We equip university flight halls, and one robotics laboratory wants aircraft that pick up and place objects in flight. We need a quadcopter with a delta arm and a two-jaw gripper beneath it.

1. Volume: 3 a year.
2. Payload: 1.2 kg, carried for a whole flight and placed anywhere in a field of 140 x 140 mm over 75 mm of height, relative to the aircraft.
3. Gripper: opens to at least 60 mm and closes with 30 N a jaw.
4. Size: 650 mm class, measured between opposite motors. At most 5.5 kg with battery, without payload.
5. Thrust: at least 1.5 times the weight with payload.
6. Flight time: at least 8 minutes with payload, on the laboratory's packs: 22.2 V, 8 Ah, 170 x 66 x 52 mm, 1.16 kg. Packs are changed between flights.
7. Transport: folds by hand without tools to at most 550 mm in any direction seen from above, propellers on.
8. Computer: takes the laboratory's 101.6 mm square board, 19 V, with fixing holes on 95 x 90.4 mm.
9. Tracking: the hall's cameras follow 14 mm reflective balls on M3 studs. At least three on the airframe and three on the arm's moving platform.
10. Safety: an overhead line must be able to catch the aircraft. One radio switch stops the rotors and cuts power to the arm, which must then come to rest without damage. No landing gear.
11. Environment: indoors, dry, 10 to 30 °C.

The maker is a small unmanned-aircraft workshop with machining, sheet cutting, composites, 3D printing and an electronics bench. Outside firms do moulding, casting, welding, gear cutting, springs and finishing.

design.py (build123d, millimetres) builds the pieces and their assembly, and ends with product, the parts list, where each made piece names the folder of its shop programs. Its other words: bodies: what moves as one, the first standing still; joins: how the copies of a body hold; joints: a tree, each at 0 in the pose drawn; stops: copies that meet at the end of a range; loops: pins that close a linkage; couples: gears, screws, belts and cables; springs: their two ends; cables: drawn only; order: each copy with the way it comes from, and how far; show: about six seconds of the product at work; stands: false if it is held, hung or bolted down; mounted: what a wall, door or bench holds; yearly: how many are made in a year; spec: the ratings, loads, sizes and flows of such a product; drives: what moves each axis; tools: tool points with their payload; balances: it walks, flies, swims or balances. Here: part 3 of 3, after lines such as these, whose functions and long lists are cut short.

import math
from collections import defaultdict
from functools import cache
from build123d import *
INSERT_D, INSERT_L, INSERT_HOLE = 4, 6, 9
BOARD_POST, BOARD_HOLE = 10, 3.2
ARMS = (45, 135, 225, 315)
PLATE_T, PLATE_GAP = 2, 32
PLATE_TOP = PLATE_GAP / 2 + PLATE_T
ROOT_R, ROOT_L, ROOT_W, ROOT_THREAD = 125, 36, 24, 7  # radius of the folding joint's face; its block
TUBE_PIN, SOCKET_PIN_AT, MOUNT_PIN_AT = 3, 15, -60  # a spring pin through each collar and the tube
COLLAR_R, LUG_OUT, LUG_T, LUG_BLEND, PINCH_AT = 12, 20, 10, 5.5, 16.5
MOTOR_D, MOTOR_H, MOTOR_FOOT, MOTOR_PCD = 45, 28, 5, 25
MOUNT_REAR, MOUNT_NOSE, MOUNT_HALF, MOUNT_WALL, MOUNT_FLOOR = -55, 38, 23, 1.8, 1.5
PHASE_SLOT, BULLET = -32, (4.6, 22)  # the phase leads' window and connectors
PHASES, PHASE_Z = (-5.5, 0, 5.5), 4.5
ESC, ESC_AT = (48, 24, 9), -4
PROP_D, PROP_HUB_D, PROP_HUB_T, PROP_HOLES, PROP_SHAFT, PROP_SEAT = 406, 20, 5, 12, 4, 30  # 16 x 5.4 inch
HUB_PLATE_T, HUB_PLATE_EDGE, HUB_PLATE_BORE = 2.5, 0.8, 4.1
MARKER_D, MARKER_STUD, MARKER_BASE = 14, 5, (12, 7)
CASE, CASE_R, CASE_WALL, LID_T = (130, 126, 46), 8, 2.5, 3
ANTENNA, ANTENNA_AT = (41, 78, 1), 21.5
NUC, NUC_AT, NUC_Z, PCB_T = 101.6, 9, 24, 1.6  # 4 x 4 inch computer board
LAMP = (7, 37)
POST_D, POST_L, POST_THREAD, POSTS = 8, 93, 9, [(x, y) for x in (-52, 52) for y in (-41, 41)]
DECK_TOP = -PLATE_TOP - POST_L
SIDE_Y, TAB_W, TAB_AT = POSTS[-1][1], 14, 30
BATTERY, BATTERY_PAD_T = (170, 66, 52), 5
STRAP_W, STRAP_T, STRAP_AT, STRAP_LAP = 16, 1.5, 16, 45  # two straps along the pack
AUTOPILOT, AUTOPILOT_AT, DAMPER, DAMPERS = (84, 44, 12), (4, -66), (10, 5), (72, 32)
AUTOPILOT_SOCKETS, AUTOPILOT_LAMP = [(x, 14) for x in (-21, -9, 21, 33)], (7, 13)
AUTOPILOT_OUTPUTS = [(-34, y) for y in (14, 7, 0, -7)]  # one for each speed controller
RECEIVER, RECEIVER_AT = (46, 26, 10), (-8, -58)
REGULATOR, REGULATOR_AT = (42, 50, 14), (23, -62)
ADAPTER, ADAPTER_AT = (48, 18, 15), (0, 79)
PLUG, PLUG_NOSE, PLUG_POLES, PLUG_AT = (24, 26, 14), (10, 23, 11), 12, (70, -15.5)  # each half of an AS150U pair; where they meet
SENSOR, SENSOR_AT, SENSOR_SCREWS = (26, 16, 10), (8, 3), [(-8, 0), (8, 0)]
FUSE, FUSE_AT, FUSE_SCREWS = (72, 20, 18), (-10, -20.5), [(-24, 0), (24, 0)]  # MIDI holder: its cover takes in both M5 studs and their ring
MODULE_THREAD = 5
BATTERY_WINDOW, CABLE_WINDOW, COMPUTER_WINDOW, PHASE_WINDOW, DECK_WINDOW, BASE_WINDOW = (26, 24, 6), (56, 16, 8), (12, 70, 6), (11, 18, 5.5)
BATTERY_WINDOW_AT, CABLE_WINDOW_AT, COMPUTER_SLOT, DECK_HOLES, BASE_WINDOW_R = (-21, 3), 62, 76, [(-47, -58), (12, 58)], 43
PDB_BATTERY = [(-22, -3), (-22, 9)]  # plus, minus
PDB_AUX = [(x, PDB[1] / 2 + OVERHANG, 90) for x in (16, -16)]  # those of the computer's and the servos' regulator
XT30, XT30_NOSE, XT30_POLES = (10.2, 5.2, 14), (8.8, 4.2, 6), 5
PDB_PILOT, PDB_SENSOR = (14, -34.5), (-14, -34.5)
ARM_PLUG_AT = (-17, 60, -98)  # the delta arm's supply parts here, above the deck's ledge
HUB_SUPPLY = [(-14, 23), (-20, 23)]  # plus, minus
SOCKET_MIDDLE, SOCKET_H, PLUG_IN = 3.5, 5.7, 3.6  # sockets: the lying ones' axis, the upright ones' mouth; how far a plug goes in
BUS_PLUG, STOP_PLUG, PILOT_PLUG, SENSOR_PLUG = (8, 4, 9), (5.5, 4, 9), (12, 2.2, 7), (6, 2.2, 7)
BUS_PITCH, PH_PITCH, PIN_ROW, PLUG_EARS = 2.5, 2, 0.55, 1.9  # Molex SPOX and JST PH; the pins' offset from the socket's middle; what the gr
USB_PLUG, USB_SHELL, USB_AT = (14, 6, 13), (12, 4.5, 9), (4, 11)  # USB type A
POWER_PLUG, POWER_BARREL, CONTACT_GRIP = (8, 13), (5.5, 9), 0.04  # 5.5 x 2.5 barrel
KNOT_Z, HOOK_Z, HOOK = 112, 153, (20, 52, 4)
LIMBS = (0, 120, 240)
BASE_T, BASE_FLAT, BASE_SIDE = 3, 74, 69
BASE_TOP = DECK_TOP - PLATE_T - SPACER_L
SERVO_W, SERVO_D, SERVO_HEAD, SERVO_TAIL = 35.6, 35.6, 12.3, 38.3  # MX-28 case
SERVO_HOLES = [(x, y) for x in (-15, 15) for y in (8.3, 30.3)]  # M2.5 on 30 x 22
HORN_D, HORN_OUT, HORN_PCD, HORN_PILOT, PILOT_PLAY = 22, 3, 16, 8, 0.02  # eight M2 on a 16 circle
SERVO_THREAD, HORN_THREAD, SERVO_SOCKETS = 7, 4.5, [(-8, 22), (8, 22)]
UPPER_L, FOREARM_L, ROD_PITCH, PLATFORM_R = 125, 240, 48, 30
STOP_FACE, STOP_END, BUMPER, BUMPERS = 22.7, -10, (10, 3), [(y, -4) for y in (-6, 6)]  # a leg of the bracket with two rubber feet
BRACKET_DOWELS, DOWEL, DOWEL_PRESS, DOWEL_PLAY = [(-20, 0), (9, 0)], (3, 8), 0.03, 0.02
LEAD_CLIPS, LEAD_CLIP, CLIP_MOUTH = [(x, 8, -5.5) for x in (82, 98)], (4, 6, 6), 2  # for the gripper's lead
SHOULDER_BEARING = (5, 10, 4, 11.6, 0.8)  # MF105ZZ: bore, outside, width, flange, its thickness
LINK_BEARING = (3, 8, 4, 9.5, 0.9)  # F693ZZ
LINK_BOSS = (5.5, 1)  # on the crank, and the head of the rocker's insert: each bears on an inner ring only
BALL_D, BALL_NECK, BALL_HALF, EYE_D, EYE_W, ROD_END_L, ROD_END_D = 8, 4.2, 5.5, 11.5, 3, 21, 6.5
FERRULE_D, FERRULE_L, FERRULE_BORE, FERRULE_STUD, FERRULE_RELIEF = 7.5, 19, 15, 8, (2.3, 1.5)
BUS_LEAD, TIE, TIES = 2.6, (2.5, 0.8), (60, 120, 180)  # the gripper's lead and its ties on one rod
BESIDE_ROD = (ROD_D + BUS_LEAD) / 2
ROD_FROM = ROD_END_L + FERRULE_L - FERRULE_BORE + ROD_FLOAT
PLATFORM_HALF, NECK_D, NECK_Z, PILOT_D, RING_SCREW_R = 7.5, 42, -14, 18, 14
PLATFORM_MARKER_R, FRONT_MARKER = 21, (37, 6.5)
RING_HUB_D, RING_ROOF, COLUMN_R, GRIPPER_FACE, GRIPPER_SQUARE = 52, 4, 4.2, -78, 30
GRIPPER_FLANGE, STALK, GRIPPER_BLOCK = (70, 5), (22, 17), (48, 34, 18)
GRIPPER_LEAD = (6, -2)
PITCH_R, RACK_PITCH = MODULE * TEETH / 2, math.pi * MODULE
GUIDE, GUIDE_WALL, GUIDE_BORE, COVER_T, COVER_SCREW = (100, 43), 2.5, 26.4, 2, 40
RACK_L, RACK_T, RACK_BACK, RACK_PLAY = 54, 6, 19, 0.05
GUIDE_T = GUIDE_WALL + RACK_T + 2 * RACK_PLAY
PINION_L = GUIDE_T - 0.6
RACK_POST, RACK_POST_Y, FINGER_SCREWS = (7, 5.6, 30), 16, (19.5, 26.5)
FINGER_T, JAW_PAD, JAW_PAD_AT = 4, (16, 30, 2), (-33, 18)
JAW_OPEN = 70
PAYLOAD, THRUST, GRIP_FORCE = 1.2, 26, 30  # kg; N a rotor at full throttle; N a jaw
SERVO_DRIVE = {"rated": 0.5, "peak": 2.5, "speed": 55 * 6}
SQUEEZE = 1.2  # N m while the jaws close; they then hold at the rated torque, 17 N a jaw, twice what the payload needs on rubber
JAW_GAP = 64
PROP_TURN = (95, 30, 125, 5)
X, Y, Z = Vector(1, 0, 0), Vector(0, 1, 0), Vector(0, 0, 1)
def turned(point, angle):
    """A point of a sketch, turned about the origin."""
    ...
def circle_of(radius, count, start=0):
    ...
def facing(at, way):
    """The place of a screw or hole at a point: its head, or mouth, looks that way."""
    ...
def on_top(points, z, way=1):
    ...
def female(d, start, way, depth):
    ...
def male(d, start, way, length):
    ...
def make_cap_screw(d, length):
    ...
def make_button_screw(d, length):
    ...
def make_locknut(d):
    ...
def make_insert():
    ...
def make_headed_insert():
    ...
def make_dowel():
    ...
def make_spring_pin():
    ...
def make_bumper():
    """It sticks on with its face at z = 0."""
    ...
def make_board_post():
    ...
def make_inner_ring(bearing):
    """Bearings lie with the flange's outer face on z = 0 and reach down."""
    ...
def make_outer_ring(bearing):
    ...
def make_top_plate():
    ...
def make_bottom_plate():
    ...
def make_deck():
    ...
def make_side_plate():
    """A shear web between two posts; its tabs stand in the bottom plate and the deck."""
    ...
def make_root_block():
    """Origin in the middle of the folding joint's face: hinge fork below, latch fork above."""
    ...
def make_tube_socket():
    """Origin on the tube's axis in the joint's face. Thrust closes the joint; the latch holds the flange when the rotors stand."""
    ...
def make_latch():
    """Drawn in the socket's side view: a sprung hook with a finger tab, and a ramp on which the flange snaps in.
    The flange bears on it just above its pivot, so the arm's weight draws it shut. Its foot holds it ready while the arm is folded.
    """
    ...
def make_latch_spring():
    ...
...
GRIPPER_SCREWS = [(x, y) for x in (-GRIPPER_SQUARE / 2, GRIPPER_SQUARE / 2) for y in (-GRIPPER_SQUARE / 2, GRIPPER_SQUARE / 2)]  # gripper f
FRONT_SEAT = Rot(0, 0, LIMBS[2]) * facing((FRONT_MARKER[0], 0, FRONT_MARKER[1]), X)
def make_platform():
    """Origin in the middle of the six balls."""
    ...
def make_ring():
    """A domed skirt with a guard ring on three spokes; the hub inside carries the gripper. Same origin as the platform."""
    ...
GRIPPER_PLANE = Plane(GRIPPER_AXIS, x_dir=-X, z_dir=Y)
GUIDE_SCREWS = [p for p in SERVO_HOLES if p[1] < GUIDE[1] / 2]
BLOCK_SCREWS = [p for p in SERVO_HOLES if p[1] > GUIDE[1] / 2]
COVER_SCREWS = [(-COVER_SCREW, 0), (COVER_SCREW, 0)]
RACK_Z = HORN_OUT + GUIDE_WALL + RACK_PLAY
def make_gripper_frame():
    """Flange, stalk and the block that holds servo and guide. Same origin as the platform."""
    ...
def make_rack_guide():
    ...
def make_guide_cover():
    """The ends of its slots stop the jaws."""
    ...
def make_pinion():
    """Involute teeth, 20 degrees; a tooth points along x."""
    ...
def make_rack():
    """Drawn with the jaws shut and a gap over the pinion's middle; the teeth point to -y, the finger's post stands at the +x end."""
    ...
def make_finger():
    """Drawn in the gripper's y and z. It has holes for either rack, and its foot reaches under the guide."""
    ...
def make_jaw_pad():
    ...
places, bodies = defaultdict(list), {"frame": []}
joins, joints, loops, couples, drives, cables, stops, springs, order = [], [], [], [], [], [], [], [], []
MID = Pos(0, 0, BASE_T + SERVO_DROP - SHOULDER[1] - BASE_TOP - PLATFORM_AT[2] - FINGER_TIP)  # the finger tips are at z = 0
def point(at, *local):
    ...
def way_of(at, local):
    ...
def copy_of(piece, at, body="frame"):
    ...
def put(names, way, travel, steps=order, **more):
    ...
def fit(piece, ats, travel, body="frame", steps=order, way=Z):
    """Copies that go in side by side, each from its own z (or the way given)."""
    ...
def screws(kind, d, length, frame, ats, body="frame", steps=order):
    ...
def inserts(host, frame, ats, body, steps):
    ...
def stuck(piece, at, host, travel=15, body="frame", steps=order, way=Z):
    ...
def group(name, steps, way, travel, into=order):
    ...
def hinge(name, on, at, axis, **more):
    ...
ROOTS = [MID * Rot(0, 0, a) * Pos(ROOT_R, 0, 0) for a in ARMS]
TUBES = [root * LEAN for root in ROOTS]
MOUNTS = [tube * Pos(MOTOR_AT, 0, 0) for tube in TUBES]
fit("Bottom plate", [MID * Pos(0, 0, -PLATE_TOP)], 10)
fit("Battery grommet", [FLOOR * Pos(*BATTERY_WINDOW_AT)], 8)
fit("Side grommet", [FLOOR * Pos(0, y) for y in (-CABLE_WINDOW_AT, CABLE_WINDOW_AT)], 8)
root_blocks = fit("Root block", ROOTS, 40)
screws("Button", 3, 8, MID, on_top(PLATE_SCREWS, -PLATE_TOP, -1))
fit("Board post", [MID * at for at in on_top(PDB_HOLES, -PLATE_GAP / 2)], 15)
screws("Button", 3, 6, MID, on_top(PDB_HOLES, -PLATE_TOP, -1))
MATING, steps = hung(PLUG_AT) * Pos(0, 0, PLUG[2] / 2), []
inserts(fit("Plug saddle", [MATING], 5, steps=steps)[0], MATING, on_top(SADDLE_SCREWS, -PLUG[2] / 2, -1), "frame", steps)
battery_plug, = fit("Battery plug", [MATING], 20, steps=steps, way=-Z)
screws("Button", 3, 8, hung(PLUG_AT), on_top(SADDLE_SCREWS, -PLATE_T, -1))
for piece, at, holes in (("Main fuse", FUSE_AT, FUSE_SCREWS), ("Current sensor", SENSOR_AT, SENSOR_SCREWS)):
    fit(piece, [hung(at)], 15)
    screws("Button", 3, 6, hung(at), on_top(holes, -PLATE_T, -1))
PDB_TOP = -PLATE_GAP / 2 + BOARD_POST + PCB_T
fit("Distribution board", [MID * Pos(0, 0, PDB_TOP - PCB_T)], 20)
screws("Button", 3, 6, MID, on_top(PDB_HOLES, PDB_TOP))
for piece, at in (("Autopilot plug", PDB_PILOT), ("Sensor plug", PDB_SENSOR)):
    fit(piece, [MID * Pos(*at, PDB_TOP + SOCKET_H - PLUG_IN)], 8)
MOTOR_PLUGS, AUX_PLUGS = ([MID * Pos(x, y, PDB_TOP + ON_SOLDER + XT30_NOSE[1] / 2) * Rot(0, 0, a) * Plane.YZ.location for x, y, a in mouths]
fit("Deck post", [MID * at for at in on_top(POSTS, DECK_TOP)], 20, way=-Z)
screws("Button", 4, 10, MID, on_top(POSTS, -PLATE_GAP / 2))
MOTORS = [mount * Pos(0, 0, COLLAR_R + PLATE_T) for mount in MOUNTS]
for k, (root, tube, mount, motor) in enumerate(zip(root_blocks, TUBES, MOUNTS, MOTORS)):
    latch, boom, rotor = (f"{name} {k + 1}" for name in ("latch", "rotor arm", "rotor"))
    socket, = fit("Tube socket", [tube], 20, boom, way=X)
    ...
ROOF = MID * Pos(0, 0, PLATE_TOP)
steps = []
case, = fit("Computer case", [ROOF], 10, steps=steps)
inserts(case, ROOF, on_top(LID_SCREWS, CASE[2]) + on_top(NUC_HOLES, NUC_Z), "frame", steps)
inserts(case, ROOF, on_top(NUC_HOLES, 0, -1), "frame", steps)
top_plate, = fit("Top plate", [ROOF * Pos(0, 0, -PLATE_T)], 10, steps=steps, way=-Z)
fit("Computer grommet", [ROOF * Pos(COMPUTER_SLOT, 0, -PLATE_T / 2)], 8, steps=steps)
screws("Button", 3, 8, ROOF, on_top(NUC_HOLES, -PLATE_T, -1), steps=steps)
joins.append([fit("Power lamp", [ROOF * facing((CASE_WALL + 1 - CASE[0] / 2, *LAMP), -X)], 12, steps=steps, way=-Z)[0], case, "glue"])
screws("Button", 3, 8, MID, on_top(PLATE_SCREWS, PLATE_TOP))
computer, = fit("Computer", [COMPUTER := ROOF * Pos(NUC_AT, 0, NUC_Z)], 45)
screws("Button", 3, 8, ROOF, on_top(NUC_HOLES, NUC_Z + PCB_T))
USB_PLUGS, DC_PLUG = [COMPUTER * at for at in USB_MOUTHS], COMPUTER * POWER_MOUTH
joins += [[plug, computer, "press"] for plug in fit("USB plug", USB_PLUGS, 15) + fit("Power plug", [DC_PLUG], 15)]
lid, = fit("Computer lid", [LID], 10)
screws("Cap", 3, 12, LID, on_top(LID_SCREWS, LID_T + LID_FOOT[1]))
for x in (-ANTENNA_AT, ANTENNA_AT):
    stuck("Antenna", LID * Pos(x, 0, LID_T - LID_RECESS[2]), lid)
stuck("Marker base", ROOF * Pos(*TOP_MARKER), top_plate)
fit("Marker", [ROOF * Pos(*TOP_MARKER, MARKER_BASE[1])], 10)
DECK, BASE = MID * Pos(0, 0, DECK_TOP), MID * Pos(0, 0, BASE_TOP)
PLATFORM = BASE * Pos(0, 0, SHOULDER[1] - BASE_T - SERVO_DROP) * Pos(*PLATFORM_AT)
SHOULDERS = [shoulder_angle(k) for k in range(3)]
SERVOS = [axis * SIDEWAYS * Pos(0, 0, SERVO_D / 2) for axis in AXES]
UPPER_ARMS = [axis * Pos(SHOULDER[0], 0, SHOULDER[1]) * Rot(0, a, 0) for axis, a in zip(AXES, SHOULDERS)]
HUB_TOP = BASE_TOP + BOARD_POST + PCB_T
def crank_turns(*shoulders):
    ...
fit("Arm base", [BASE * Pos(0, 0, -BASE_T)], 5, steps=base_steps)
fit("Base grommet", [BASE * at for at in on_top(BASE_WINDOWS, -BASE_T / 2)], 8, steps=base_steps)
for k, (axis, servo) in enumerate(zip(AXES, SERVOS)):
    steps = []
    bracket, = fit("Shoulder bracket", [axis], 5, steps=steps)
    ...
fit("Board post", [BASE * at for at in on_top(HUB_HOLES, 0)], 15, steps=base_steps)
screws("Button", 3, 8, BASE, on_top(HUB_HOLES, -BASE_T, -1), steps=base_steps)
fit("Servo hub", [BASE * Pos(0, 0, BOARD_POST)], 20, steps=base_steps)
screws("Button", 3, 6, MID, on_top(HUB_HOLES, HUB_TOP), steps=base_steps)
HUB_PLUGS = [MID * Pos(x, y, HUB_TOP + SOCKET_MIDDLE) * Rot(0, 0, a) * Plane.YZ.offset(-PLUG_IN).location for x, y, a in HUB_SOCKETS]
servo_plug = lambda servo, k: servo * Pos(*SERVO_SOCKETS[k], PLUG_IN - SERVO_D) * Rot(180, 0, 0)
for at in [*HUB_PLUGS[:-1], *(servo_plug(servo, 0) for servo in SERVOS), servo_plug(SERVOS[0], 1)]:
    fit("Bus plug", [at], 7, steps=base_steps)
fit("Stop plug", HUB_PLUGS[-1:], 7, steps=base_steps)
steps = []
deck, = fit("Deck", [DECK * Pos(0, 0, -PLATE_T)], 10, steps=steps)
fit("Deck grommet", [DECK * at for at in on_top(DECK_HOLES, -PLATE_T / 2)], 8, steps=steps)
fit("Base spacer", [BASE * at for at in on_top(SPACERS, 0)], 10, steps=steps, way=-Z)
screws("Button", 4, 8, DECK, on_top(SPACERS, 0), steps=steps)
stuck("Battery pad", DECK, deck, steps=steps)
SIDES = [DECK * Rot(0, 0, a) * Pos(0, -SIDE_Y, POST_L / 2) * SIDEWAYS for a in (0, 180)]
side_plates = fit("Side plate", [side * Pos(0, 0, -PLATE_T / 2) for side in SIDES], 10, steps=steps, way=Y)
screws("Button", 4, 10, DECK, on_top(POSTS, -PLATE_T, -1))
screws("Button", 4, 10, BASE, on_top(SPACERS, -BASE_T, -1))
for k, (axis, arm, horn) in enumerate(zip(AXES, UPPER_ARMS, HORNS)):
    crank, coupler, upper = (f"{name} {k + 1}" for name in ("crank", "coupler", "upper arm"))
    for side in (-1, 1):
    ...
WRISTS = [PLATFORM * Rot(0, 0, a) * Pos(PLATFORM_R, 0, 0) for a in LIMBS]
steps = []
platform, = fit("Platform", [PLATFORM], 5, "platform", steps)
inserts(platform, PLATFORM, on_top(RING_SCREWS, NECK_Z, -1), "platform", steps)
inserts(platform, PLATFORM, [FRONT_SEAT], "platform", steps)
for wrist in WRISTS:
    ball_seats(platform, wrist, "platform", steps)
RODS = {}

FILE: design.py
for k, (arm, wrist) in enumerate(zip(UPPER_ARMS, WRISTS)):
    for side in (-1, 1):
        rod, ends = f"forearm {k + 1}{'ab'[side > 0]}", [(arm * Pos(UPPER_L, 0, 0), f"upper arm {k + 1}"), (wrist, "platform")]
        balls = [point(at, 0, side * ROD_PITCH / 2, 0) for at, _ in ends]
        across, steps = way_of(wrist, side * Y), []
        frames = [Location(Plane(a, x_dir=across.cross(b - a), z_dir=b - a)) for a, b in (balls, balls[::-1])]
        tube, = fit("Forearm rod", [frames[0] * Pos(0, 0, ROD_FROM)], 5, rod, steps)
        RODS[rod] = frames[0], tube
        for frame, (at, body) in zip(frames, ends):
            joins.append([fit("Ferrule", [frame * Pos(0, 0, ROD_END_L)], FERRULE_BORE + 3, rod, steps, -Z)[0], tube, "glue"])
            put([copy_of("Rod end eye", frame, rod), copy_of("Rod end ball", at * facing((0, side * ROD_PITCH / 2, 0), Y), body)], way_of(frame, -Z), FERRULE_STUD + 3, steps)
        group(rod, steps, across, 8)
        for at, body in ends:
            screws("Cap", 3, 25, at, [facing((0, side * (ROD_PITCH / 2 + BALL_HALF), 0), side * Y)], body)
        joints.append({"name": rod, "type": "ball", "on": ends[0][1], "moves": rod, "at": list(balls[0]), "axis": list((balls[1] - balls[0]).normalized())})
        if len(RODS) == 1:
            joints.append({"name": "platform", "type": "ball", "on": rod, "moves": "platform", "at": list(balls[1]), "axis": list(Z)})
        else:
            loops.append({"type": "ball", "between": [rod, "platform"], "at": list(balls[1])})
for at in on_top(circle_of(PLATFORM_MARKER_R, 3), PLATFORM_HALF):
    stuck("Marker base", PLATFORM * at, platform, body="platform")
    fit("Marker", [PLATFORM * at * Pos(0, 0, MARKER_BASE[1])], 8, "platform")
fit("Marker", [PLATFORM * FRONT_SEAT], 8, "platform")
steps = []
inserts(fit("Ring", [PLATFORM], 5, "platform", steps)[0], PLATFORM, on_top(GRIPPER_SCREWS, GRIPPER_FACE, -1), "platform", steps)
group("ring", steps, -Z, 15)
screws("Cap", 3, 10, PLATFORM, on_top(RING_SCREWS, NECK_Z - RING_ROOF, -1), "platform")

# ---- gripper
HAND = PLATFORM * GRIPPER_PLANE.location
PINION = HAND * Rot(0, 0, -math.degrees(JAW_GAP / 2 / PITCH_R) + 90)
fit("Gripper frame", [PLATFORM], 15, "platform", way=-Z)
screws("Cap", 3, 10, PLATFORM, on_top(GRIPPER_SCREWS, GRIPPER_FACE - GRIPPER_FLANGE[1], -1), "platform")
unit = [copy_of("Servo case", HAND, "platform"), copy_of("Servo horn", PINION, "gripper")]
put(unit, way_of(HAND, -Z), 40)
screws("Cap", 2.5, 8, HAND, on_top(BLOCK_SCREWS, HORN_OUT), "platform")
fit("Bus plug", [servo_plug(HAND, 0)], 7, "platform")
fit("Rack guide", [HAND * Pos(0, 0, HORN_OUT)], 20, "platform")
pinion, = fit("Pinion", [PINION * Pos(0, 0, HORN_OUT)], 15, "gripper")
screws("Cap", 2, 12, PINION, on_top(HORN_SCREWS, HORN_OUT + PINION_L), "gripper")
JAWS = {"nose jaw": HAND * Pos(JAW_GAP / 2, 0, 0), "tail jaw": HAND * Rot(0, 0, 180) * Pos(JAW_GAP / 2, 0, 0)}
racks = [fit("Rack", [at * Pos(0, 0, RACK_Z)], 12, jaw)[0] for jaw, at in JAWS.items()]
cover, = fit("Guide cover", [HAND * Pos(0, 0, HORN_OUT + GUIDE_T)], 25, "platform")
screws("Button", 2.5, 20, HAND, on_top(GUIDE_SCREWS, HORN_OUT + GUIDE_T + COVER_T), "platform")
screws("Button", 2.5, 8, HAND, on_top(COVER_SCREWS, HORN_OUT + GUIDE_T + COVER_T), "platform")
JAW_TURN = [-math.degrees(travel / 2 / PITCH_R) for travel in (JAW_OPEN - JAW_GAP, -JAW_GAP)]
hinge("gripper", "platform", HAND.position, way_of(HAND, Z), range=[round(a, 1) for a in JAW_TURN])
drives.append({"joint": "gripper", "by": unit, **SERVO_DRIVE})
jaw_pads = []
for (jaw, at), rack, side in zip(JAWS.items(), racks, (1, -1)):
    plane, steps = HAND * Plane.YZ.location * Pos(0, 0, side * (JAW_GAP / 2 + JAW_PAD[2] + FINGER_T / 2)), []
    finger, = fit("Finger", [plane * Pos(0, 0, -FINGER_T / 2)], 5, jaw, steps)
    jaw_pads.append(stuck("Jaw pad", plane * Pos(*JAW_PAD_AT, -side * FINGER_T / 2) * Rot(90 + 90 * side, 0, 0), finger, 5, jaw, steps))
    group(jaw, steps, way_of(at, -X), 15)
    screws("Button", 2.5, 8, at, [facing((JAW_PAD[2], RACK_POST_Y, z), -X) for z in FINGER_SCREWS], jaw)
    joints.append({"name": jaw, "type": "slide", "on": "platform", "moves": jaw, "at": list(point(at, 0, RACK_POST_Y, RACK_Z + RACK_T / 2)), "axis": list(way_of(at, X)), "range": [-JAW_GAP / 2, (JAW_OPEN - JAW_GAP) / 2]})
    couples.append({"follows": jaw, "drive": "gripper", "ratio": -math.radians(PITCH_R), "between": [rack, pinion]})
    stops.append({"joint": jaw, "at": (JAW_OPEN - JAW_GAP) / 2, "between": [rack, cover]})

LEAD_ROD, tube = RODS["forearm 1b"]
for z in TIES:
    order.append({"put": [tie := copy_of("Cable tie", LEAD_ROD * Pos(0, 0, z), "forearm 1b")], "in_place": "tied"})
    joins.append([tie, tube, "tie"])

# ---- electronics, battery, propellers, sling
PILOT = DECK * Pos(*AUTOPILOT_AT, DAMPER[1])
dampers = [stuck("Damping pad", PILOT * Pos(x * DAMPERS[0] / 2, y * DAMPERS[1] / 2, -DAMPER[1]), deck, 8) for x in (-1, 1) for y in (-1, 1)]
put(unit := [copy_of("Autopilot", PILOT), copy_of("Autopilot lamp", PILOT * Pos(*AUTOPILOT_LAMP, AUTOPILOT[2]))], Z, 15)
joins += [[unit[0], pad, "glue"] for pad in dampers]
fit("Signal plug", SIGNAL_PLUGS := [PILOT * at for at in on_top(AUTOPILOT_OUTPUTS, AUTOPILOT[2] - PLUG_IN)], 8)
FLANKS = [side * Pos(0, -DECK_TOP - POST_L / 2, PLATE_T / 2) for side in SIDES]  # the side plates' outer faces, with y as the height
put(unit := [copy_of("Receiver", FLANKS[0] * Pos(*RECEIVER_AT)), copy_of("Receiver lamp", FLANKS[0] * Pos(*RECEIVER_AT, RECEIVER[2]) * Pos(-4, 0, 0))], -Y, 15)
joins.append([unit[0], side_plates[0], "glue"])
for piece, side in (("Computer regulator", -1), ("Servo regulator", 1)):
    stuck(piece, FLANKS[1] * Pos(side * REGULATOR_AT[0], REGULATOR_AT[1]), side_plates[1], 10)
fit("Lead plug", AUX_PLUGS, 10)
ARM_PLUG = MID * Pos(*ARM_PLUG_AT) * Plane.YZ.location
joins.append([fit("Lead plug", [ARM_PLUG], 10)[0], fit("Lead socket", [ARM_SOCKET := ARM_PLUG * Rot(180, 0, 0)], 10)[0], "press"])
stuck("Bus adapter", DECK * Pos(*ADAPTER_AT), deck)
battery, = fit("Battery", [DECK * Pos(0, 0, BATTERY_PAD_T)], 180, way=X)
BALANCE = MID * Pos(128, -26, -104) * Rot(0, 30, 0)
fit("Balance plug", [BALANCE], 10)
for y in (-STRAP_AT, STRAP_AT):
    order.append({"put": [strap := copy_of("Battery strap", DECK * Pos(0, y, -PLATE_T))], "in_place": "wound"})
    joins += [[strap, battery, "tie"], [strap, deck, "tie"]]
joins.append([fit("Battery socket", [MATING], 20, way=X)[0], battery_plug, "press"])
for k, motor in enumerate(MOTORS):
    rotor, seat = f"rotor {k + 1}", motor * Rot(0, 0, PROP_TURN[k]) * Pos(0, 0, PROP_SEAT)
    fit(("Anticlockwise propeller", "Clockwise propeller")[k % 2], [seat], 12, rotor)
    fit(("Red hub plate", "Black hub plate")[k % 2], [seat * Pos(0, 0, PROP_HUB_T)], 6, rotor)
    screws("Button", 3, 12, seat, on_top(PROP_SCREWS, PROP_HUB_T + HUB_PLATE_T), rotor)
order.append({"put": [copy_of("Sling knot", MID * Pos(0, 0, KNOT_Z))], "in_place": "tied"})
hook, = fit("Snap hook", [MID * Pos(0, 0, HOOK_Z)], 10)


# ================================================================ wiring
def lead(d, finish, *runs):
    """A cable through runs (body, frame, points in that frame), smooth from point to point."""
    way = [(body, point(frame, *p)) for body, frame, *points in runs for p in points]
    chords = [(b[1] - a[1]).normalized() for a, b in zip(way, way[1:])]
    heads = [(a + b).normalized() for a, b in zip(chords[:1] + chords, chords + chords[-1:])]
    cables.append({"d": d, "finish": finish, "through": [[body, [round(v, 2) for v in p], [round(v, 3) for v in h]] for (body, p), h in zip(way, heads)]})


def fixed(*points, frame=MID):
    return ("frame", frame, *points)


RED, BLACK, CORD = "red silicone", "black silicone", "#ece6b8 fabric"

# Rails:
#   22.2 V; 32 A in hover, 43 A with the payload, 99 A for seconds: battery > anti-spark plug (70 A, 140 A peak), which is the main switch > 70 A fuse
#     > distribution board, returning through the Hall current sensor (10 AWG) > an XT30 plug to each 40 A speed controller (23 A at most, 14 AWG, in the tubes)
#     > three phase leads to each rotor motor. The controllers limit their own current; a fuse in one motor's feed could only drop the aircraft.
#   19 V, 3.4 A: fuse and XT30 plug on the distribution board > computer regulator > computer
#   12 V, 8 A: fuse and XT30 plug on the distribution board > servo regulator > XT30 pair > servo hub (fuse, switch)
#     > a 2 A fuse to each of two crank servos, and a 3 A fuse to the first and on to the gripper servo, 1.4 A each
#   5 V, 3 A: converter on the distribution board > autopilot > receiver; the same lead carries battery voltage and current
# Signals: autopilot > one lead to each speed controller; computer > autopilot (serial), and > bus adapter > servo hub > all servos,
#   whose encoders answer on that bus; receiver > autopilot. The radio's kill switch stops the rotors and drops the stop line (3.3 V while running), which opens the hub's switch.
# Battery care: a cut-off would drop the aircraft, so the autopilot lands it at 3.5 V a cell; the pack is charged off board through its balance lead.
PILOT_SOCKETS = [point(MID.inverse() * PILOT, x, y, AUTOPILOT[2] + 1.5) for x, y in AUTOPILOT_SOCKETS]
into_pilot = lambda k: [PILOT_SOCKETS[k] + (0, -2, 9), PILOT_SOCKETS[k]]
PLUG_Z, FUSE_Z, SENSOR_Z = (-PLATE_TOP - size[2] / 2 for size in (PLUG, FUSE, SENSOR))
PLUS, MINUS = (PLUG_AT[1] + side * PLUG_POLES / 2 for side in (-1, 1))
PDB_UNDER, WINDOW_Z, PLUGGED = PDB_TOP - PCB_T, -PLATE_TOP + PLATE_T / 2, PDB_TOP + SOCKET_H - PLUG_IN + PILOT_PLUG[2]
out_of = lambda plug, length, pole=0: fixed((pole, 0, length), (pole, 0, length + 4), frame=plug)
into = lambda plug, length, pole=0: fixed((pole, 0, length + 4), (pole, 0, length), frame=plug)
POLES = ((-1, RED), (1, BLACK))
for y, z, out in ((PLUS, -62, 0), (MINUS, -69, 5)):  # both sleeved in black
    lead(5, BLACK, fixed((BATTERY[0] / 2, -27, z), (98 + out, -27, z + 1), (109 + out, -26, z + 7), (114 + out, (y - 27) / 2, (z + PLUG_Z) / 2), (109 + out, y, PLUG_Z - 6), (100, y, PLUG_Z - 1), (PLUG_AT[0] + PLUG[0], y, PLUG_Z)))
lead(5, RED, fixed((PLUG_AT[0] - PLUG[0], PLUS, PLUG_Z), (FUSE_AT[0] + FUSE[0] / 2, FUSE_AT[1], FUSE_Z)))
lead(5, RED, fixed((FUSE_AT[0] - FUSE[0] / 2, FUSE_AT[1], FUSE_Z), (-54, -20, -27), (-64, -15, -28), (-68, -4, -30), (-62, 7, -34), (-44, 7, -37), (-27, -1, -30), (*PDB_BATTERY[0], -16), (*PDB_BATTERY[0], PDB_UNDER)))
lead(5, BLACK, fixed((PLUG_AT[0] - PLUG[0], MINUS, PLUG_Z), (41, -8, PLUG_Z), (26, 1.5, SENSOR_Z), (SENSOR_AT[0] + SENSOR[0] / 2, SENSOR_AT[1], SENSOR_Z)))
lead(5, BLACK, fixed((SENSOR_AT[0] - SENSOR[0] / 2, SENSOR_AT[1], SENSOR_Z), (-11, 4.5, -22.5), (-19.5, 8, -15.5), (*PDB_BATTERY[1], PDB_UNDER)))
lead(5, BLACK, fixed((BATTERY[0] / 2, -27, -81), (94, -27, -85)), fixed((-20, 0, 3), (-7, 0, 3), frame=BALANCE))
lead(2, BLACK, fixed((SENSOR_AT[0] - SENSOR[0] / 2, -2.5, SENSOR_Z), (-9, -3, -22), (-13, -5, -17), (-14, -11, -11), (-14, -34, -11), (-14, -47, -4), (-14, -45, 10), (PDB_SENSOR[0], -37, 11), (*PDB_SENSOR, PLUGGED)))

# Each arm's leads lie in a loop between the plates, which gives the 30 mm that folding takes
SERVICE_LOOP = [(72, 18), (79.5, 21), (82.5, 28.5), (79.5, 36), (72, 39), (63, 39), (56, 42), (53, 49)]
ESC_Z = MOUNT_FLOOR - COLLAR_R + ESC[2] / 2
for k, (root, tube, mount) in enumerate(zip(ROOTS, TUBES, MOUNTS)):
    boom = f"rotor arm {k + 1}"
    sx, sy = (math.copysign(1, v) for v in turned((1, 0), ARMS[k]))
    loop = lambda z: [fixed(*[(sx * x, sy * y, z) for x, y in SERVICE_LOOP]), fixed((-ROOT_L - 10, 0, z), (-ROOT_L, 0, z), frame=root)]
    through = lambda y, z, beside, spread: [fixed((-10, y, z), frame=root), (boom, tube, (SOCKET_PIN_AT, *beside), (100, *beside)),
                                            (boom, mount, (MOUNT_PIN_AT, *beside), (-47, y, z), (-35, spread, ESC_Z + 0.5), (ESC_AT - ESC[0] / 2, spread, ESC_Z))]
    for side, finish in POLES:
        lead(3, finish, fixed((side * XT30_POLES / 2, 0, XT30[2]), frame=MOTOR_PLUGS[k]), *loop(1.6 * side - 2), *through(3.3 * side, -3.3, (3.3 * side, -3.3), 7 * side))
    lane = sx * (2 - sy)
    across = [(sx * 53, -12, 6), (sx * 61, 10, 4)] if sy > 0 else [(sx * 56, -23, 7)]
    lead(1.6, BLACK, out_of(SIGNAL_PLUGS[k], STOP_PLUG[2]), fixed((lane - 24, -60 - 2 * k, -55), (lane - 21, -CABLE_WINDOW_AT, WINDOW_Z), (lane - 21 + 4 * sx, sy - 55, 0), (sx * 38, 2 * sy - 46, 4), *across),
         *loop(2.5), *through(0, 0.3, (3, 3.2), 0))
    for y in PHASES:
        lead(2, BLACK, (boom, mount, (ESC_AT + ESC[0] / 2, y, ESC_Z), (23, y, ESC_Z + 0.5), (27, y, -1), (21, y, PHASE_Z), (BULLET[1] / 2, y, PHASE_Z)))
        lead(2, BLACK, (boom, mount, (0.5 - MOTOR_D / 2, 0.7 * y, 16.5), (-29, 0.7 * y, 17), (-33.5, 0.7 * y, 12), (-29, 0.8 * y, 6), (-19, y, PHASE_Z), (-BULLET[1] / 2, y, PHASE_Z)))

REGULATOR_Y, REGULATOR_TOP = SIDE_Y + PLATE_T / 2 + 6, REGULATOR_AT[1] + REGULATOR[1] / 2
for plug, (middle, _, _) in zip(AUX_PLUGS, PDB_AUX):
    for side, finish in POLES:
        x = middle - side * XT30_POLES / 2
        lead(2.4, finish, out_of(plug, XT30[2], side * XT30_POLES / 2), fixed((x, 65, -9), (x, 61, -20), (x, 50, -31), (x, REGULATOR_Y, REGULATOR_TOP)))
lead(3.5, BLACK, fixed((32, REGULATOR_Y, REGULATOR_TOP), (30, 52, -29), (24, 61, -19), (25, 60, -4), (45, 38, 11), (67, 29, 8), (COMPUTER_SLOT + 1, 27, 17), (86, 29, 37)), into(DC_PLUG, POWER_PLUG[1]))
lead(3.5, BLACK, out_of(USB_PLUGS[0], USB_PLUG[2]), fixed((86, -23, 37), (COMPUTER_SLOT + 2, -15, 22), (COMPUTER_SLOT - 2, -9, 12), (64, 4, 9), (28, 44, 10), (6, 59, -2), (2, CABLE_WINDOW_AT, -20), (0, 70, -60), (*ADAPTER_AT, -86), (*ADAPTER_AT, DECK_TOP + ADAPTER[2])))
lead(3, BLACK, out_of(USB_PLUGS[1], USB_PLUG[2]), fixed((88, -30, 42), (COMPUTER_SLOT + 2, -27, 22), (COMPUTER_SLOT - 2, -27, 12), (62, -32, 9), (48, -42, 13), (26, -57, 0), (21, -CABLE_WINDOW_AT, -20), (33, -58, -60), *into_pilot(3)))
lead(3, BLACK, fixed(*into_pilot(2)[::-1], (23, -58, -60), (14, -CABLE_WINDOW_AT, -20), (14, -62, 0), (14, -53, 13), (14, -41, 13.5), (*PDB_PILOT, PLUGGED)))
lead(2, BLACK, fixed((RECEIVER_AT[0], -47, RECEIVER_AT[1] - RECEIVER[1] / 2), (-11, -49, -77), *into_pilot(0)))
for y in (-1, 1):
    lead(1, (RED, BLACK)[y > 0], fixed((CASE_WALL + 5 - CASE[0] / 2, LAMP[0] + y, LAMP[1]), (-50, LAMP[0] + y, LAMP[1] - 1), (-38, LAMP[0] + y, 31), (-36, LAMP[0] + y, NUC_Z + PCB_T), frame=ROOF))
for x, y in ANTENNA_HOLES:
    lead(1, BLACK, fixed((x, ANTENNA[1] / 2, CASE[2] + 2.5), (x, y - 1, CASE[2] + 2.2), (x, y + 0.5, CASE[2] - 1), (x, y + 1, 36), (x, y + 2, NUC_Z + PCB_T), frame=ROOF))

for (x, y), (side, finish) in zip(HUB_SUPPLY, POLES):
    pole, (u, v) = side * XT30_POLES / 2, DECK_HOLES[1]
    lead(2.4, finish, fixed((-REGULATOR_AT[0] - REGULATOR[0] / 2, 50 + pole, -78), (-52, 52 + pole, -80), (-57, 56 + pole, -89), (-49, 60 + pole, -97)), into(ARM_SOCKET, XT30[2], pole))
    lead(2.4, finish, out_of(ARM_PLUG, XT30[2], pole), fixed((u - 3.5, v + 1 + pole, -104), (u - 3, v + pole, -112), (u - 9 - side, v - 5 + pole, -120), (x + 3, 37 + side, -117), (x, y + 3, -119), (x, y, HUB_TOP)))
lead(2.4, BLACK, fixed((ADAPTER[0] / 2, ADAPTER_AT[1], -103), (31, 77, -102), (34, 68, -99), (25, 60, -97), (16, 58, -104), (15, 56, -114), (9, 47, -121)), into(HUB_PLUGS[3], BUS_PLUG[2]))
lead(1.6, BLACK, fixed(PILOT_SOCKETS[1], PILOT_SOCKETS[1] + (-2, -1, 8), (-22, -55.5, -76), (-40, -56, -80), (*DECK_HOLES[0], -97), (*DECK_HOLES[0], -113), (-39, -51, -121), (-20, -43, -122)), into(HUB_PLUGS[4], STOP_PLUG[2]))
into_servo = lambda k: [(*SERVO_SOCKETS[k], PLUG_IN - SERVO_D - BUS_PLUG[2] - out) for out in (4, 0)]
for k, servo in enumerate(SERVOS):
    hole = turned((BASE_WINDOW_R + 2, 0), LIMBS[k] + 60)
    lead(BUS_LEAD, BLACK, fixed(*into_servo(0)[::-1], (-20, 26, -SERVO_D - 16), frame=servo), fixed((*hole, BASE_TOP - 7), (*hole, BASE_TOP + 3)), into(HUB_PLUGS[k], BUS_PLUG[2]))
lead(BUS_LEAD, BLACK, fixed(*into_servo(1)[::-1], (20, 13, -SERVO_D - 14), frame=SERVOS[0]),  # slack at shoulder and platform; it passes outside the elbow, so that straightening gives it length
     ("upper arm 1", UPPER_ARMS[0], (12, 27, -22), (50, 21, -17), (66, 15, -10), *[(x + s * LEAD_CLIP[0] / 2, y, z) for x, y, z in LEAD_CLIPS for s in (-1, 1)], (107, 11, -6), (114, 17, -1), (122, 18, 9), (134, 18, 4)),
     ("forearm 1b", LEAD_ROD, (-9.5, -7, 8), (-5, -6.5, 28), *[(0, -BESIDE_ROD, z) for z in (48, *TIES, 190)], (0, -8, 203)),
     ("platform", PLATFORM, (20, 14, 42), (5, 5, 34), (0, 0, 20), (0, 0, 8), (0, 0, -18), (*GRIPPER_LEAD, GRIPPER_FACE + 6), (*GRIPPER_LEAD, GRIPPER_FACE - 10)),
     ("platform", HAND, (-8, 42, -SERVO_D - 12), *into_servo(0)))

for k, root in enumerate(ROOTS):  # the safety sling: a loop through each root block, all knotted under the hook
    over = lambda s: [(1.5 * k - 2.2, 0, HOOK_Z + HOOK[2] + 2), (1.5 * k - 2.2, 4 * s, HOOK_Z + 2)]
    leg = lambda s: [(3 - ROOT_R, 3 * s, KNOT_Z + 24), (4 - ROOT_R, 4 * s, KNOT_Z), (26 - ROOT_R, 9 * s, KNOT_Z - 18), (-46, 16 * s, 71), (-14, 21 * s, 22), (-10, 19 * s, 8), (-10, 11 * s, 3.5)]
    lead(3, CORD, fixed(*over(1)), fixed(*leg(1), *leg(-1)[::-1], frame=root), fixed(*over(-1)[::-1]))
lead(3, CORD, fixed((-9, 0, 24), (-22, -4, 22), (-40, -10, 14), frame=MID * Pos(0, 0, KNOT_Z)))  # the cord's loose end

if __name__ == "__main__":
    assembly = Compound(children=[
        *[at * make_top_plate() for at in places["Top plate"]],  # Top plate
        *[at * make_bottom_plate() for at in places["Bottom plate"]],  # Bottom plate
        *[at * make_deck() for at in places["Deck"]],  # Deck
        *[at * make_side_plate() for at in places["Side plate"]],  # Side plate
        *[at * make_motor_plate() for at in places["Motor plate"]],  # Motor plate
        *[at * make_arm_base() for at in places["Arm base"]],  # Arm base
        *[at * make_rotor_tube() for at in places["Rotor tube"]],  # Rotor tube
        *[at * make_forearm_rod() for at in places["Forearm rod"]],  # Forearm rod
        *[at * make_root_block() for at in places["Root block"]],  # Root block
        *[at * make_tube_socket() for at in places["Tube socket"]],  # Tube socket
        *[at * make_latch() for at in places["Latch"]],  # Latch
        *[at * make_latch_spring() for at in places["Latch spring"]],  # Latch spring
        *[at * make_motor_mount() for at in places["Red motor mount"]],  # Red motor mount
        *[at * make_motor_mount() for at in places["Black motor mount"]],  # Black motor mount
        *[at * make_hub_plate() for at in places["Red hub plate"]],  # Red hub plate
        *[at * make_hub_plate() for at in places["Black hub plate"]],  # Black hub plate
        *[at * make_deck_post() for at in places["Deck post"]],  # Deck post
        *[at * make_base_spacer() for at in places["Base spacer"]],  # Base spacer
        *[at * make_computer_case() for at in places["Computer case"]],  # Computer case
        *[at * make_computer_lid() for at in places["Computer lid"]],  # Computer lid
        *[at * make_plug_saddle() for at in places["Plug saddle"]],  # Plug saddle
        *[at * make_battery_pad() for at in places["Battery pad"]],  # Battery pad
        *[at * make_damping_pad() for at in places["Damping pad"]],  # Damping pad
        *[at * make_distribution_board() for at in places["Distribution board"]],  # Distribution board
        *[at * make_servo_hub() for at in places["Servo hub"]],  # Servo hub
        *[at * make_shoulder_bracket() for at in places["Shoulder bracket"]],  # Shoulder bracket
        *[at * make_upper_arm() for at in places["Upper arm"]],  # Upper arm
        *[at * make_crank() for at in places["Crank"]],  # Crank
        *[at * make_coupler() for at in places["Coupler"]],  # Coupler
        *[at * make_shoulder_bush() for at in places["Shoulder bush"]],  # Shoulder bush
        *[at * make_shoulder_pin() for at in places["Shoulder pin"]],  # Shoulder pin
        *[at * make_cross_shaft() for at in places["Cross shaft"]],  # Cross shaft
        *[at * make_cone() for at in places["Cone"]],  # Cone
        *[at * make_ferrule() for at in places["Ferrule"]],  # Ferrule
        *[at * make_platform() for at in places["Platform"]],  # Platform
        *[at * make_ring() for at in places["Ring"]],  # Ring
        *[at * make_gripper_frame() for at in places["Gripper frame"]],  # Gripper frame
        *[at * make_rack_guide() for at in places["Rack guide"]],  # Rack guide
        *[at * make_guide_cover() for at in places["Guide cover"]],  # Guide cover
        *[at * make_pinion() for at in places["Pinion"]],  # Pinion
        *[at * make_rack() for at in places["Rack"]],  # Rack
        *[at * make_finger() for at in places["Finger"]],  # Finger
        *[at * make_jaw_pad() for at in places["Jaw pad"]],  # Jaw pad
        *[at * make_motor_stator() for at in places["Motor stator"]],  # Motor stator
        *[at * make_motor_bell() for at in places["Motor bell"]],  # Motor bell
        *[at * make_propeller(1) for at in places["Anticlockwise propeller"]],  # Anticlockwise propeller
        *[at * make_propeller(-1) for at in places["Clockwise propeller"]],  # Clockwise propeller
        *[at * finned(ESC, 5) for at in places["Speed controller"]],  # Speed controller
        *[at * make_battery() for at in places["Battery"]],  # Battery
        *[at * housing((14, 20, 6), 0.5) for at in places["Balance plug"]],  # Balance plug
        *[at * make_strap() for at in places["Battery strap"]],  # Battery strap
        *[at * make_battery_connector(False) for at in places["Battery socket"]],  # Battery socket
        *[at * make_battery_connector(True) for at in places["Battery plug"]],  # Battery plug
        *[at * make_lead_connector(True) for at in places["Lead plug"]],  # Lead plug
        *[at * make_lead_connector(False) for at in places["Lead socket"]],  # Lead socket
        *[at * make_main_fuse() for at in places["Main fuse"]],  # Main fuse
        *[at * make_bullet() for at in places["Phase connector"]],  # Phase connector
        *[at * make_current_sensor() for at in places["Current sensor"]],  # Current sensor
        *[at * make_cable_tie() for at in places["Cable tie"]],  # Cable tie
        *[at * make_grommet(BATTERY_WINDOW) for at in places["Battery grommet"]],  # Battery grommet
        *[at * make_grommet(CABLE_WINDOW) for at in places["Side grommet"]],  # Side grommet
        *[at * make_grommet(COMPUTER_WINDOW) for at in places["Computer grommet"]],  # Computer grommet
        *[at * make_grommet(PHASE_WINDOW) for at in places["Motor grommet"]],  # Motor grommet
        *[at * make_grommet(DECK_WINDOW) for at in places["Deck grommet"]],  # Deck grommet
        *[at * make_grommet(BASE_WINDOW, BASE_T) for at in places["Base grommet"]],  # Base grommet
        *[at * make_plug(BUS_PLUG, BUS_PITCH) for at in places["Bus plug"]],  # Bus plug
        *[at * make_plug(STOP_PLUG, BUS_PITCH) for at in places["Stop plug"]],  # Stop plug
        *[at * make_plug(STOP_PLUG, BUS_PITCH) for at in places["Signal plug"]],  # Signal plug
        *[at * make_plug(PILOT_PLUG, PH_PITCH) for at in places["Autopilot plug"]],  # Autopilot plug
        *[at * make_plug(SENSOR_PLUG, PH_PITCH) for at in places["Sensor plug"]],  # Sensor plug
        *[at * make_usb_plug() for at in places["USB plug"]],  # USB plug
        *[at * make_power_plug() for at in places["Power plug"]],  # Power plug
        *[at * make_computer() for at in places["Computer"]],  # Computer
        *[at * housing(ANTENNA) for at in places["Antenna"]],  # Antenna
        *[at * make_lamp() for at in places["Power lamp"]],  # Power lamp
        *[at * make_autopilot() for at in places["Autopilot"]],  # Autopilot
        *[at * make_lens() for at in places["Autopilot lamp"]],  # Autopilot lamp
        *[at * housing(RECEIVER) for at in places["Receiver"]],  # Receiver
        *[at * make_lens() for at in places["Receiver lamp"]],  # Receiver lamp
        *[at * finned(REGULATOR, 7) for at in places["Computer regulator"]],  # Computer regulator
        *[at * finned(REGULATOR, 7) for at in places["Servo regulator"]],  # Servo regulator
        *[at * housing(ADAPTER) for at in places["Bus adapter"]],  # Bus adapter
        *[at * make_marker() for at in places["Marker"]],  # Marker
        *[at * make_marker_base() for at in places["Marker base"]],  # Marker base
        *[at * make_knot() for at in places["Sling knot"]],  # Sling knot
        *[at * make_snap_hook() for at in places["Snap hook"]],  # Snap hook
        *[at * make_servo_case() for at in places["Servo case"]],  # Servo case
        *[at * make_servo_horn() for at in places["Servo horn"]],  # Servo horn
        *[at * make_outer_ring(SHOULDER_BEARING) for at in places["Shoulder bearing outer ring"]],  # Shoulder bearing outer ring
        *[at * make_inner_ring(SHOULDER_BEARING) for at in places["Shoulder bearing inner ring"]],  # Shoulder bearing inner ring
        *[at * make_outer_ring(LINK_BEARING) for at in places["Link bearing outer ring"]],  # Link bearing outer ring
        *[at * make_inner_ring(LINK_BEARING) for at in places["Link bearing inner ring"]],  # Link bearing inner ring
        *[at * make_rod_end_eye() for at in places["Rod end eye"]],  # Rod end eye
        *[at * make_rod_end_ball() for at in places["Rod end ball"]],  # Rod end ball
        *[at * make_board_post() for at in places["Board post"]],  # Board post
        *[at * make_insert() for at in places["Insert M3"]],  # Insert M3
        *[at * make_headed_insert() for at in places["Headed insert"]],  # Headed insert
        *[at * make_dowel() for at in places["Dowel"]],  # Dowel
        *[at * make_spring_pin() for at in places["Spring pin"]],  # Spring pin
        *[at * make_bumper() for at in places["Bumper"]],  # Bumper
        *[at * make_locknut(3) for at in places["Locknut M3"]],  # Locknut M3
        *[at * make_locknut(4) for at in places["Locknut M4"]],  # Locknut M4
        *[at * make_cap_screw(2, 8) for at in places["Cap screw M2x8"]],  # Cap screw M2x8
        *[at * make_cap_screw(2, 12) for at in places["Cap screw M2x12"]],  # Cap screw M2x12
        *[at * make_cap_screw(2.5, 8) for at in places["Cap screw M2.5x8"]],  # Cap screw M2.5x8
        *[at * make_cap_screw(3, 10) for at in places["Cap screw M3x10"]],  # Cap screw M3x10
        *[at * make_cap_screw(3, 12) for at in places["Cap screw M3x12"]],  # Cap screw M3x12
        *[at * make_cap_screw(3, 25) for at in places["Cap screw M3x25"]],  # Cap screw M3x25
        *[at * make_cap_screw(3, 35) for at in places["Cap screw M3x35"]],  # Cap screw M3x35
        *[at * make_button_screw(2.5, 8) for at in places["Button screw M2.5x8"]],  # Button screw M2.5x8
        *[at * make_button_screw(2.5, 20) for at in places["Button screw M2.5x20"]],  # Button screw M2.5x20
        *[at * make_button_screw(3, 6) for at in places["Button screw M3x6"]],  # Button screw M3x6
        *[at * make_button_screw(3, 8) for at in places["Button screw M3x8"]],  # Button screw M3x8
        *[at * make_button_screw(3, 12) for at in places["Button screw M3x12"]],  # Button screw M3x12
        *[at * make_button_screw(3, 16) for at in places["Button screw M3x16"]],  # Button screw M3x16
        *[at * make_button_screw(4, 8) for at in places["Button screw M4x8"]],  # Button screw M4x8
        *[at * make_button_screw(4, 10) for at in places["Button screw M4x10"]],  # Button screw M4x10
    ])

LAMINATE, ALLOY = "phenolic laminate", "aluminium 6061-T6"
CARBON, BLACK_NYLON, WHITE_NYLON = "#1d1d1f plastic", "#18181a plastic", "#f2f2f0 plastic"
BLACK_ANODISED, RED_ANODISED, BRIGHT, DARK_STEEL = "#1a1a1c anodised aluminium", "#7a1c20 anodised aluminium", "aluminium", "blackened steel"
MOTOR, SERVO = "brushless outrunner motor 4010 400 rpm/V 22.2 V 25 A", "bus servo MX-28 12 V 1.4 A 193:1 with 12-bit absolute encoder"
ROD_END, PILOT_NAME, RECEIVER_NAME = "high-angle ball rod end M3", "autopilot 5 V 2 W with inertial sensors, barometer and compass", "radio receiver 2.4 GHz 5 V"


def made(folder, material, finish, **more):
    return {"folder": folder, "material": material, "finish": finish, **more}


def bought(name, finish, grams, **more):
    return {"bought": name, "finish": finish, "grams": grams, **more}


def strokes(*shoulders, jaws=JAW_GAP, rotors=0, seconds=1.0):
    move = crank_turns(*shoulders)
    move["gripper"] = round(math.degrees((JAW_GAP - jaws) / 2 / PITCH_R), 1)
    move.update({f"rotor {k + 1}": (-1) ** k * 360 * rotors for k in range(4)})
    return {"move": move, "seconds": seconds}


product = {
    "name": "Aerial manipulator with delta arm",
    "yearly": 3,
    "pieces": {
        "Top plate": made("top_plate", LAMINATE, CARBON),
        "Bottom plate": made("bottom_plate", LAMINATE, CARBON),
        "Deck": made("deck", LAMINATE, CARBON),
        "Side plate": made("side_plate", LAMINATE, CARBON),
        "Motor plate": made("motor_plate", LAMINATE, CARBON),
        "Arm base": made("arm_base", LAMINATE, CARBON),
        "Rotor tube": made("rotor_tube", LAMINATE, CARBON),
        "Forearm rod": made("forearm_rod", LAMINATE, CARBON),
        "Root block": made("root_block", ALLOY, BLACK_ANODISED),

        "Tube socket": made("tube_socket", ALLOY, BLACK_ANODISED),
        "Latch": made("latch", ALLOY, RED_ANODISED),
        "Latch spring": made("latch_spring", "stainless steel 304", "stainless steel"),
        "Red motor mount": made("motor_mount", ALLOY, RED_ANODISED),
        "Black motor mount": made("motor_mount", ALLOY, BLACK_ANODISED),
        "Red hub plate": made("hub_plate", ALLOY, RED_ANODISED),
        "Black hub plate": made("hub_plate", ALLOY, BLACK_ANODISED),
        "Deck post": made("deck_post", ALLOY, BLACK_ANODISED),
        "Base spacer": made("base_spacer", ALLOY, BRIGHT),
        "Computer case": made("computer_case", "PA12", BLACK_NYLON),
        "Computer lid": made("computer_lid", "PA12", "#45464a plastic"),
        "Plug saddle": made("plug_saddle", "PA12", BLACK_NYLON),
        "Battery pad": made("battery_pad", "foam", "black foam"),
        "Damping pad": made("damping_pad", "foam", "black foam"),
        "Distribution board": made("distribution_board", "FR4", "green plastic"),
        "Servo hub": made("servo_hub", "FR4", "green plastic"),
        "Shoulder bracket": made("shoulder_bracket", "PA12", WHITE_NYLON),
        "Upper arm": made("upper_arm", "PA12", WHITE_NYLON),
        "Crank": made("crank", ALLOY, "white paint"),
        "Coupler": made("coupler", ALLOY, "white paint"),
        "Shoulder bush": made("shoulder_bush", "brass C360", "brass"),
        "Shoulder pin": made("shoulder_pin", "stainless steel 303", "stainless steel"),
        "Cross shaft": made("cross_shaft", ALLOY, BRIGHT),
        "Cone": made("cone", ALLOY, BRIGHT),
        "Ferrule": made("ferrule", "aluminium 7075-T6", BRIGHT, threads=[male(3, (0, 0, -FERRULE_STUD), Z, FERRULE_STUD - FERRULE_RELIEF[1])]),
        "Platform": made("platform", "PA12", WHITE_NYLON),
        "Ring": made("ring", "PA12", WHITE_NYLON),
        "Gripper frame": made("gripper_frame", "PA12", BLACK_NYLON),
        "Rack guide": made("rack_guide", ALLOY, BRIGHT),
        "Guide cover": made("guide_cover", ALLOY, BRIGHT),
        "Pinion": made("pinion", "aluminium 7075-T6", BRIGHT),
        "Rack": made("rack", "brass C360", "nickel"),
        "Finger": made("finger", ALLOY, BRIGHT),
        "Jaw pad": made("jaw_pad", "rubber NBR", "light grey rubber"),
        "Motor stator": bought(MOTOR, "dark grey paint", 80, threads=[female(3, (x, y, 0), Z, MOTOR_FOOT) for x, y in MOTOR_SCREWS]),
        "Motor bell": bought(MOTOR, BLACK_ANODISED, 42, threads=[female(3, (x, y, PROP_SEAT), -Z, 6) for x, y in PROP_SCREWS]),
        "Anticlockwise propeller": bought("carbon propeller 16 x 5.4 inch, anticlockwise", "#3a3b3e plastic", 29),
        "Clockwise propeller": bought("carbon propeller 16 x 5.4 inch, clockwise", "#3a3b3e plastic", 29),
        "Speed controller": bought("sensorless brushless speed controller 22.2 V 40 A", "black plastic", 26),
        "Battery": bought("lithium polymer battery 6S 22.2 V 8 Ah 25C with balance lead", "#a9aaac plastic", 1160),
        "Balance plug": bought("balance plug JST XH 7-pole", "white plastic", 2),
        "Battery strap": bought("hook-and-loop battery strap 16 x 520", "black fabric", 8, material="fabric", flexible=True),
        "Battery socket": bought("anti-spark socket AS150U 70 A, 140 A peak, with sunk contacts", "black plastic", 14),
        "Battery plug": bought("plug AS150U 70 A, 140 A peak", "black plastic", 12),
        "Lead plug": bought("keyed plug XT30 15 A, 30 A peak", "yellow plastic", 1),
        "Lead socket": bought("keyed socket XT30 15 A, 30 A peak", "yellow plastic", 1),
        "Main fuse": bought("fuse MIDI 70 A 32 V in a covered holder", "black plastic", 35, threads=[female(3, (x, y, 0), Z, MODULE_THREAD) for x, y in FUSE_SCREWS]),
        "Phase connector": bought("pair of 3.5 mm bullet connectors 40 A, in a shrink sleeve", "black plastic", 1),
        "Current sensor": bought("Hall current sensor module 150 A", "black plastic", 12, threads=[female(3, (x, y, 0), Z, MODULE_THREAD) for x, y in SENSOR_SCREWS]),
        "Cable tie": bought("nylon cable tie 2.5 x 100", "black plastic", 0.1, flexible=True),
        **{f"{name} grommet": bought(f"rubber grommet edging for 2 mm sheet, {length} long", "black rubber", length / 130, material="rubber")
           for name, length in (("Battery", 90), ("Side", 130), ("Computer", 154), ("Motor", 49))},
        "Deck grommet": bought("rubber grommet for a 16 mm hole in 2 mm sheet", "black rubber", 0.4, material="rubber"),
        "Base grommet": bought("rubber grommet for a 16 mm hole in 3 mm sheet", "black rubber", 0.5, material="rubber"),
        "Bus plug": bought("keyed plug 3-pole, 2.5 pitch, 3 A", "white plastic", 0.3),
        "Stop plug": bought("keyed plug 2-pole, 2.5 pitch", "white plastic", 0.2),
        "Signal plug": bought("keyed signal plug 2-pole, 2.5 pitch", "black plastic", 0.2),
        "Autopilot plug": bought("keyed plug JST PH 6-pole", "white plastic", 0.3),
        "Sensor plug": bought("keyed plug JST PH 3-pole", "white plastic", 0.2),
        "USB plug": bought("moulded USB-A plug", "black plastic", 3),
        "Power plug": bought("barrel plug 5.5 x 2.5", "black plastic", 3),
        "Computer": bought("mini computer board 4 x 4 inch 19 V 28 W with heat sink, fan, memory, disk and 5 GHz radio", "#1f4a38 plastic", 260),
        "Antenna": bought("self-adhesive panel antenna 5 GHz", "white plastic", 4),
        "Power lamp": {"bought": "LED 5", "finish": "#4050ff plastic"},
        "Autopilot": bought(PILOT_NAME, "#4a4b50 plastic", 33),
        "Autopilot lamp": bought(PILOT_NAME, "#e070ff plastic", 0.1),
        "Receiver": bought(RECEIVER_NAME, "black plastic", 12),
        "Receiver lamp": bought(RECEIVER_NAME, "#e8e040 plastic", 0.1),
        "Computer regulator": bought("step-down regulator 19 V 3.4 A", BLACK_ANODISED, 42),
        "Servo regulator": bought("step-down regulator 12 V 8 A", BLACK_ANODISED, 42),
        "Bus adapter": bought("USB to half-duplex servo bus adapter 5 V", "black plastic", 9),
        "Marker": bought("reflective marker 14 mm with M3 stud", "#c4c4c4 plastic", 2, threads=[male(3, (0, 0, 0), -Z, MARKER_STUD)]),
        "Marker base": bought("self-adhesive marker base M3", "black plastic", 0.6, threads=[female(3, (0, 0, MARKER_BASE[1]), -Z, MARKER_BASE[1] - 1)]),
        "Sling knot": bought("braided cord 3 mm, knotted", CORD, 12, material="fabric"),
        "Snap hook": bought("snap hook 4 x 50", "stainless steel", 14),
        "Servo case": bought(SERVO, "black plastic", 71, threads=[female(2.5, (x, y, 0), -Z, SERVO_THREAD) for x, y in SERVO_HOLES]),
        "Servo horn": bought(SERVO, BRIGHT, 6, threads=[female(2, (x, y, HORN_OUT), -Z, HORN_THREAD) for x, y in circle_of(HORN_PCD / 2, 8)]),
        "Shoulder bearing outer ring": bought("flanged ball bearing MF105ZZ 5 x 10 x 4", "steel", 0.9),
        "Shoulder bearing inner ring": bought("flanged ball bearing MF105ZZ 5 x 10 x 4", "steel", 0.4),
        "Link bearing outer ring": bought("flanged ball bearing F693ZZ 3 x 8 x 4", "steel", 0.7),
        "Link bearing inner ring": bought("flanged ball bearing F693ZZ 3 x 8 x 4", "steel", 0.3),
        "Rod end eye": bought(ROD_END, WHITE_NYLON, 0.7, threads=[female(3, (0, 0, ROD_END_L), -Z, FERRULE_STUD + 2)]),
        "Rod end ball": bought(ROD_END, "steel", 1.8),
        "Board post": bought("aluminium hexagon spacer M3 x 10, tapped through", BRIGHT, 0.5, threads=[female(3, (0, 0, 0), Z, BOARD_POST)]),
        "Insert M3": {"bought": f"INSERT M3x{INSERT_L}"},
        "Headed insert": bought("headed heat-set brass insert M3 x 6, knurled, head 5.5 x 1", "brass", 0.4, threads=[female(3, (0, 0, LINK_BOSS[1]), -Z, INSERT_L + LINK_BOSS[1])]),
        "Dowel": {"bought": "ISO2338 {}x{}".format(*DOWEL)},
        "Spring pin": bought("slotted spring pin 3 x 24, ISO 8752", DARK_STEEL, 0.9),
        "Bumper": {"bought": "FOOT {}x{}".format(*BUMPER), "finish": "light grey rubber"},
        "Locknut M3": {"bought": "ISO10511 M3", "finish": DARK_STEEL},
        "Locknut M4": {"bought": "ISO10511 M4", "finish": DARK_STEEL},
        **{name: {"bought": f"{'ISO4762' if name.startswith('Cap') else 'ISO7380'} {name.split()[-1]}", "finish": "stainless steel" if name.endswith("M3x25") else DARK_STEEL} for name in places if " screw " in name},
    },
    "bodies": bodies,
    # "glue" is epoxy in the ferrules and on the lamp; rubber-toughened cyanoacrylate under the nitrile jaw pads, both faces abraded and degreased;
    #   and double-sided tape under light modules, foam pads, bumpers, antennas and marker bases
    # "press" is also a knurled insert melted in, and a plug held by its spring contacts; "tie" is also a hook-and-loop strap
    # Each screw that has no locknut is set with medium threadlocker; the latches' pivot screws are tightened to 0.4 N m only
    # The racks' teeth and flanks, the guide's grooves and the cover's underside get PTFE grease
    "joins": joins,
    # For transport each latch is lifted and its rotor arm folded down, with the blades along the arm and the delta arm hanging
    # The rod ends swing 36 degrees sideways; the controller keeps the platform to 30. Each crank is zeroed with its upper arm on the bumpers, and works to 1 degree short of them.
    "joints": joints,
    "loops": loops,
    "couples": couples,
    "stops": stops,
    "springs": springs,
    "drives": drives,
    "tools": [{"on": jaw_pads[0], "at": list(point(HAND, 0, *JAW_PAD_AT)), "payload_kg": PAYLOAD}],
    "balances": True,
    "stands": False,
    "mounted": [hook],  # it flies; the hook hangs on the safety line, and the sling carries it only if it falls
    "cables": cables,
    "order": order,
    "show": [
        {"light": True, "seconds": 0.2},
        strokes(0, 0, 0, jaws=JAW_OPEN, rotors=3, seconds=0.8),
        strokes(42, 70, 70, jaws=JAW_OPEN, rotors=7, seconds=1.1),
        strokes(42, 70, 70, jaws=20, rotors=9, seconds=0.6),
        strokes(12, 12, 12, jaws=20, rotors=12, seconds=0.9),
        strokes(75, 45, 68, jaws=20, rotors=16, seconds=1.1),
        strokes(75, 45, 68, jaws=JAW_OPEN, rotors=18, seconds=0.5),
        strokes(*SHOULDERS, rotors=21, seconds=0.9),
    ],
    "spec": {
        "grams": 5350,
        "volts": 22.2,
        "work": [{"drive": "gripper", "by": "motor", "out": "nose jaw", "travel": JAW_OPEN / 2, "newtons": GRIP_FORCE, "rated": 1000 * SQUEEZE}],
        "loads": [{"on": "Motor stator-1", "newtons": THRUST, "way": list(way_of(MOTORS[0], Z))}, {"on": jaw_pads[0], "newtons": round(9.81 * PAYLOAD), "way": [0, 0, -1]}],
    },
}
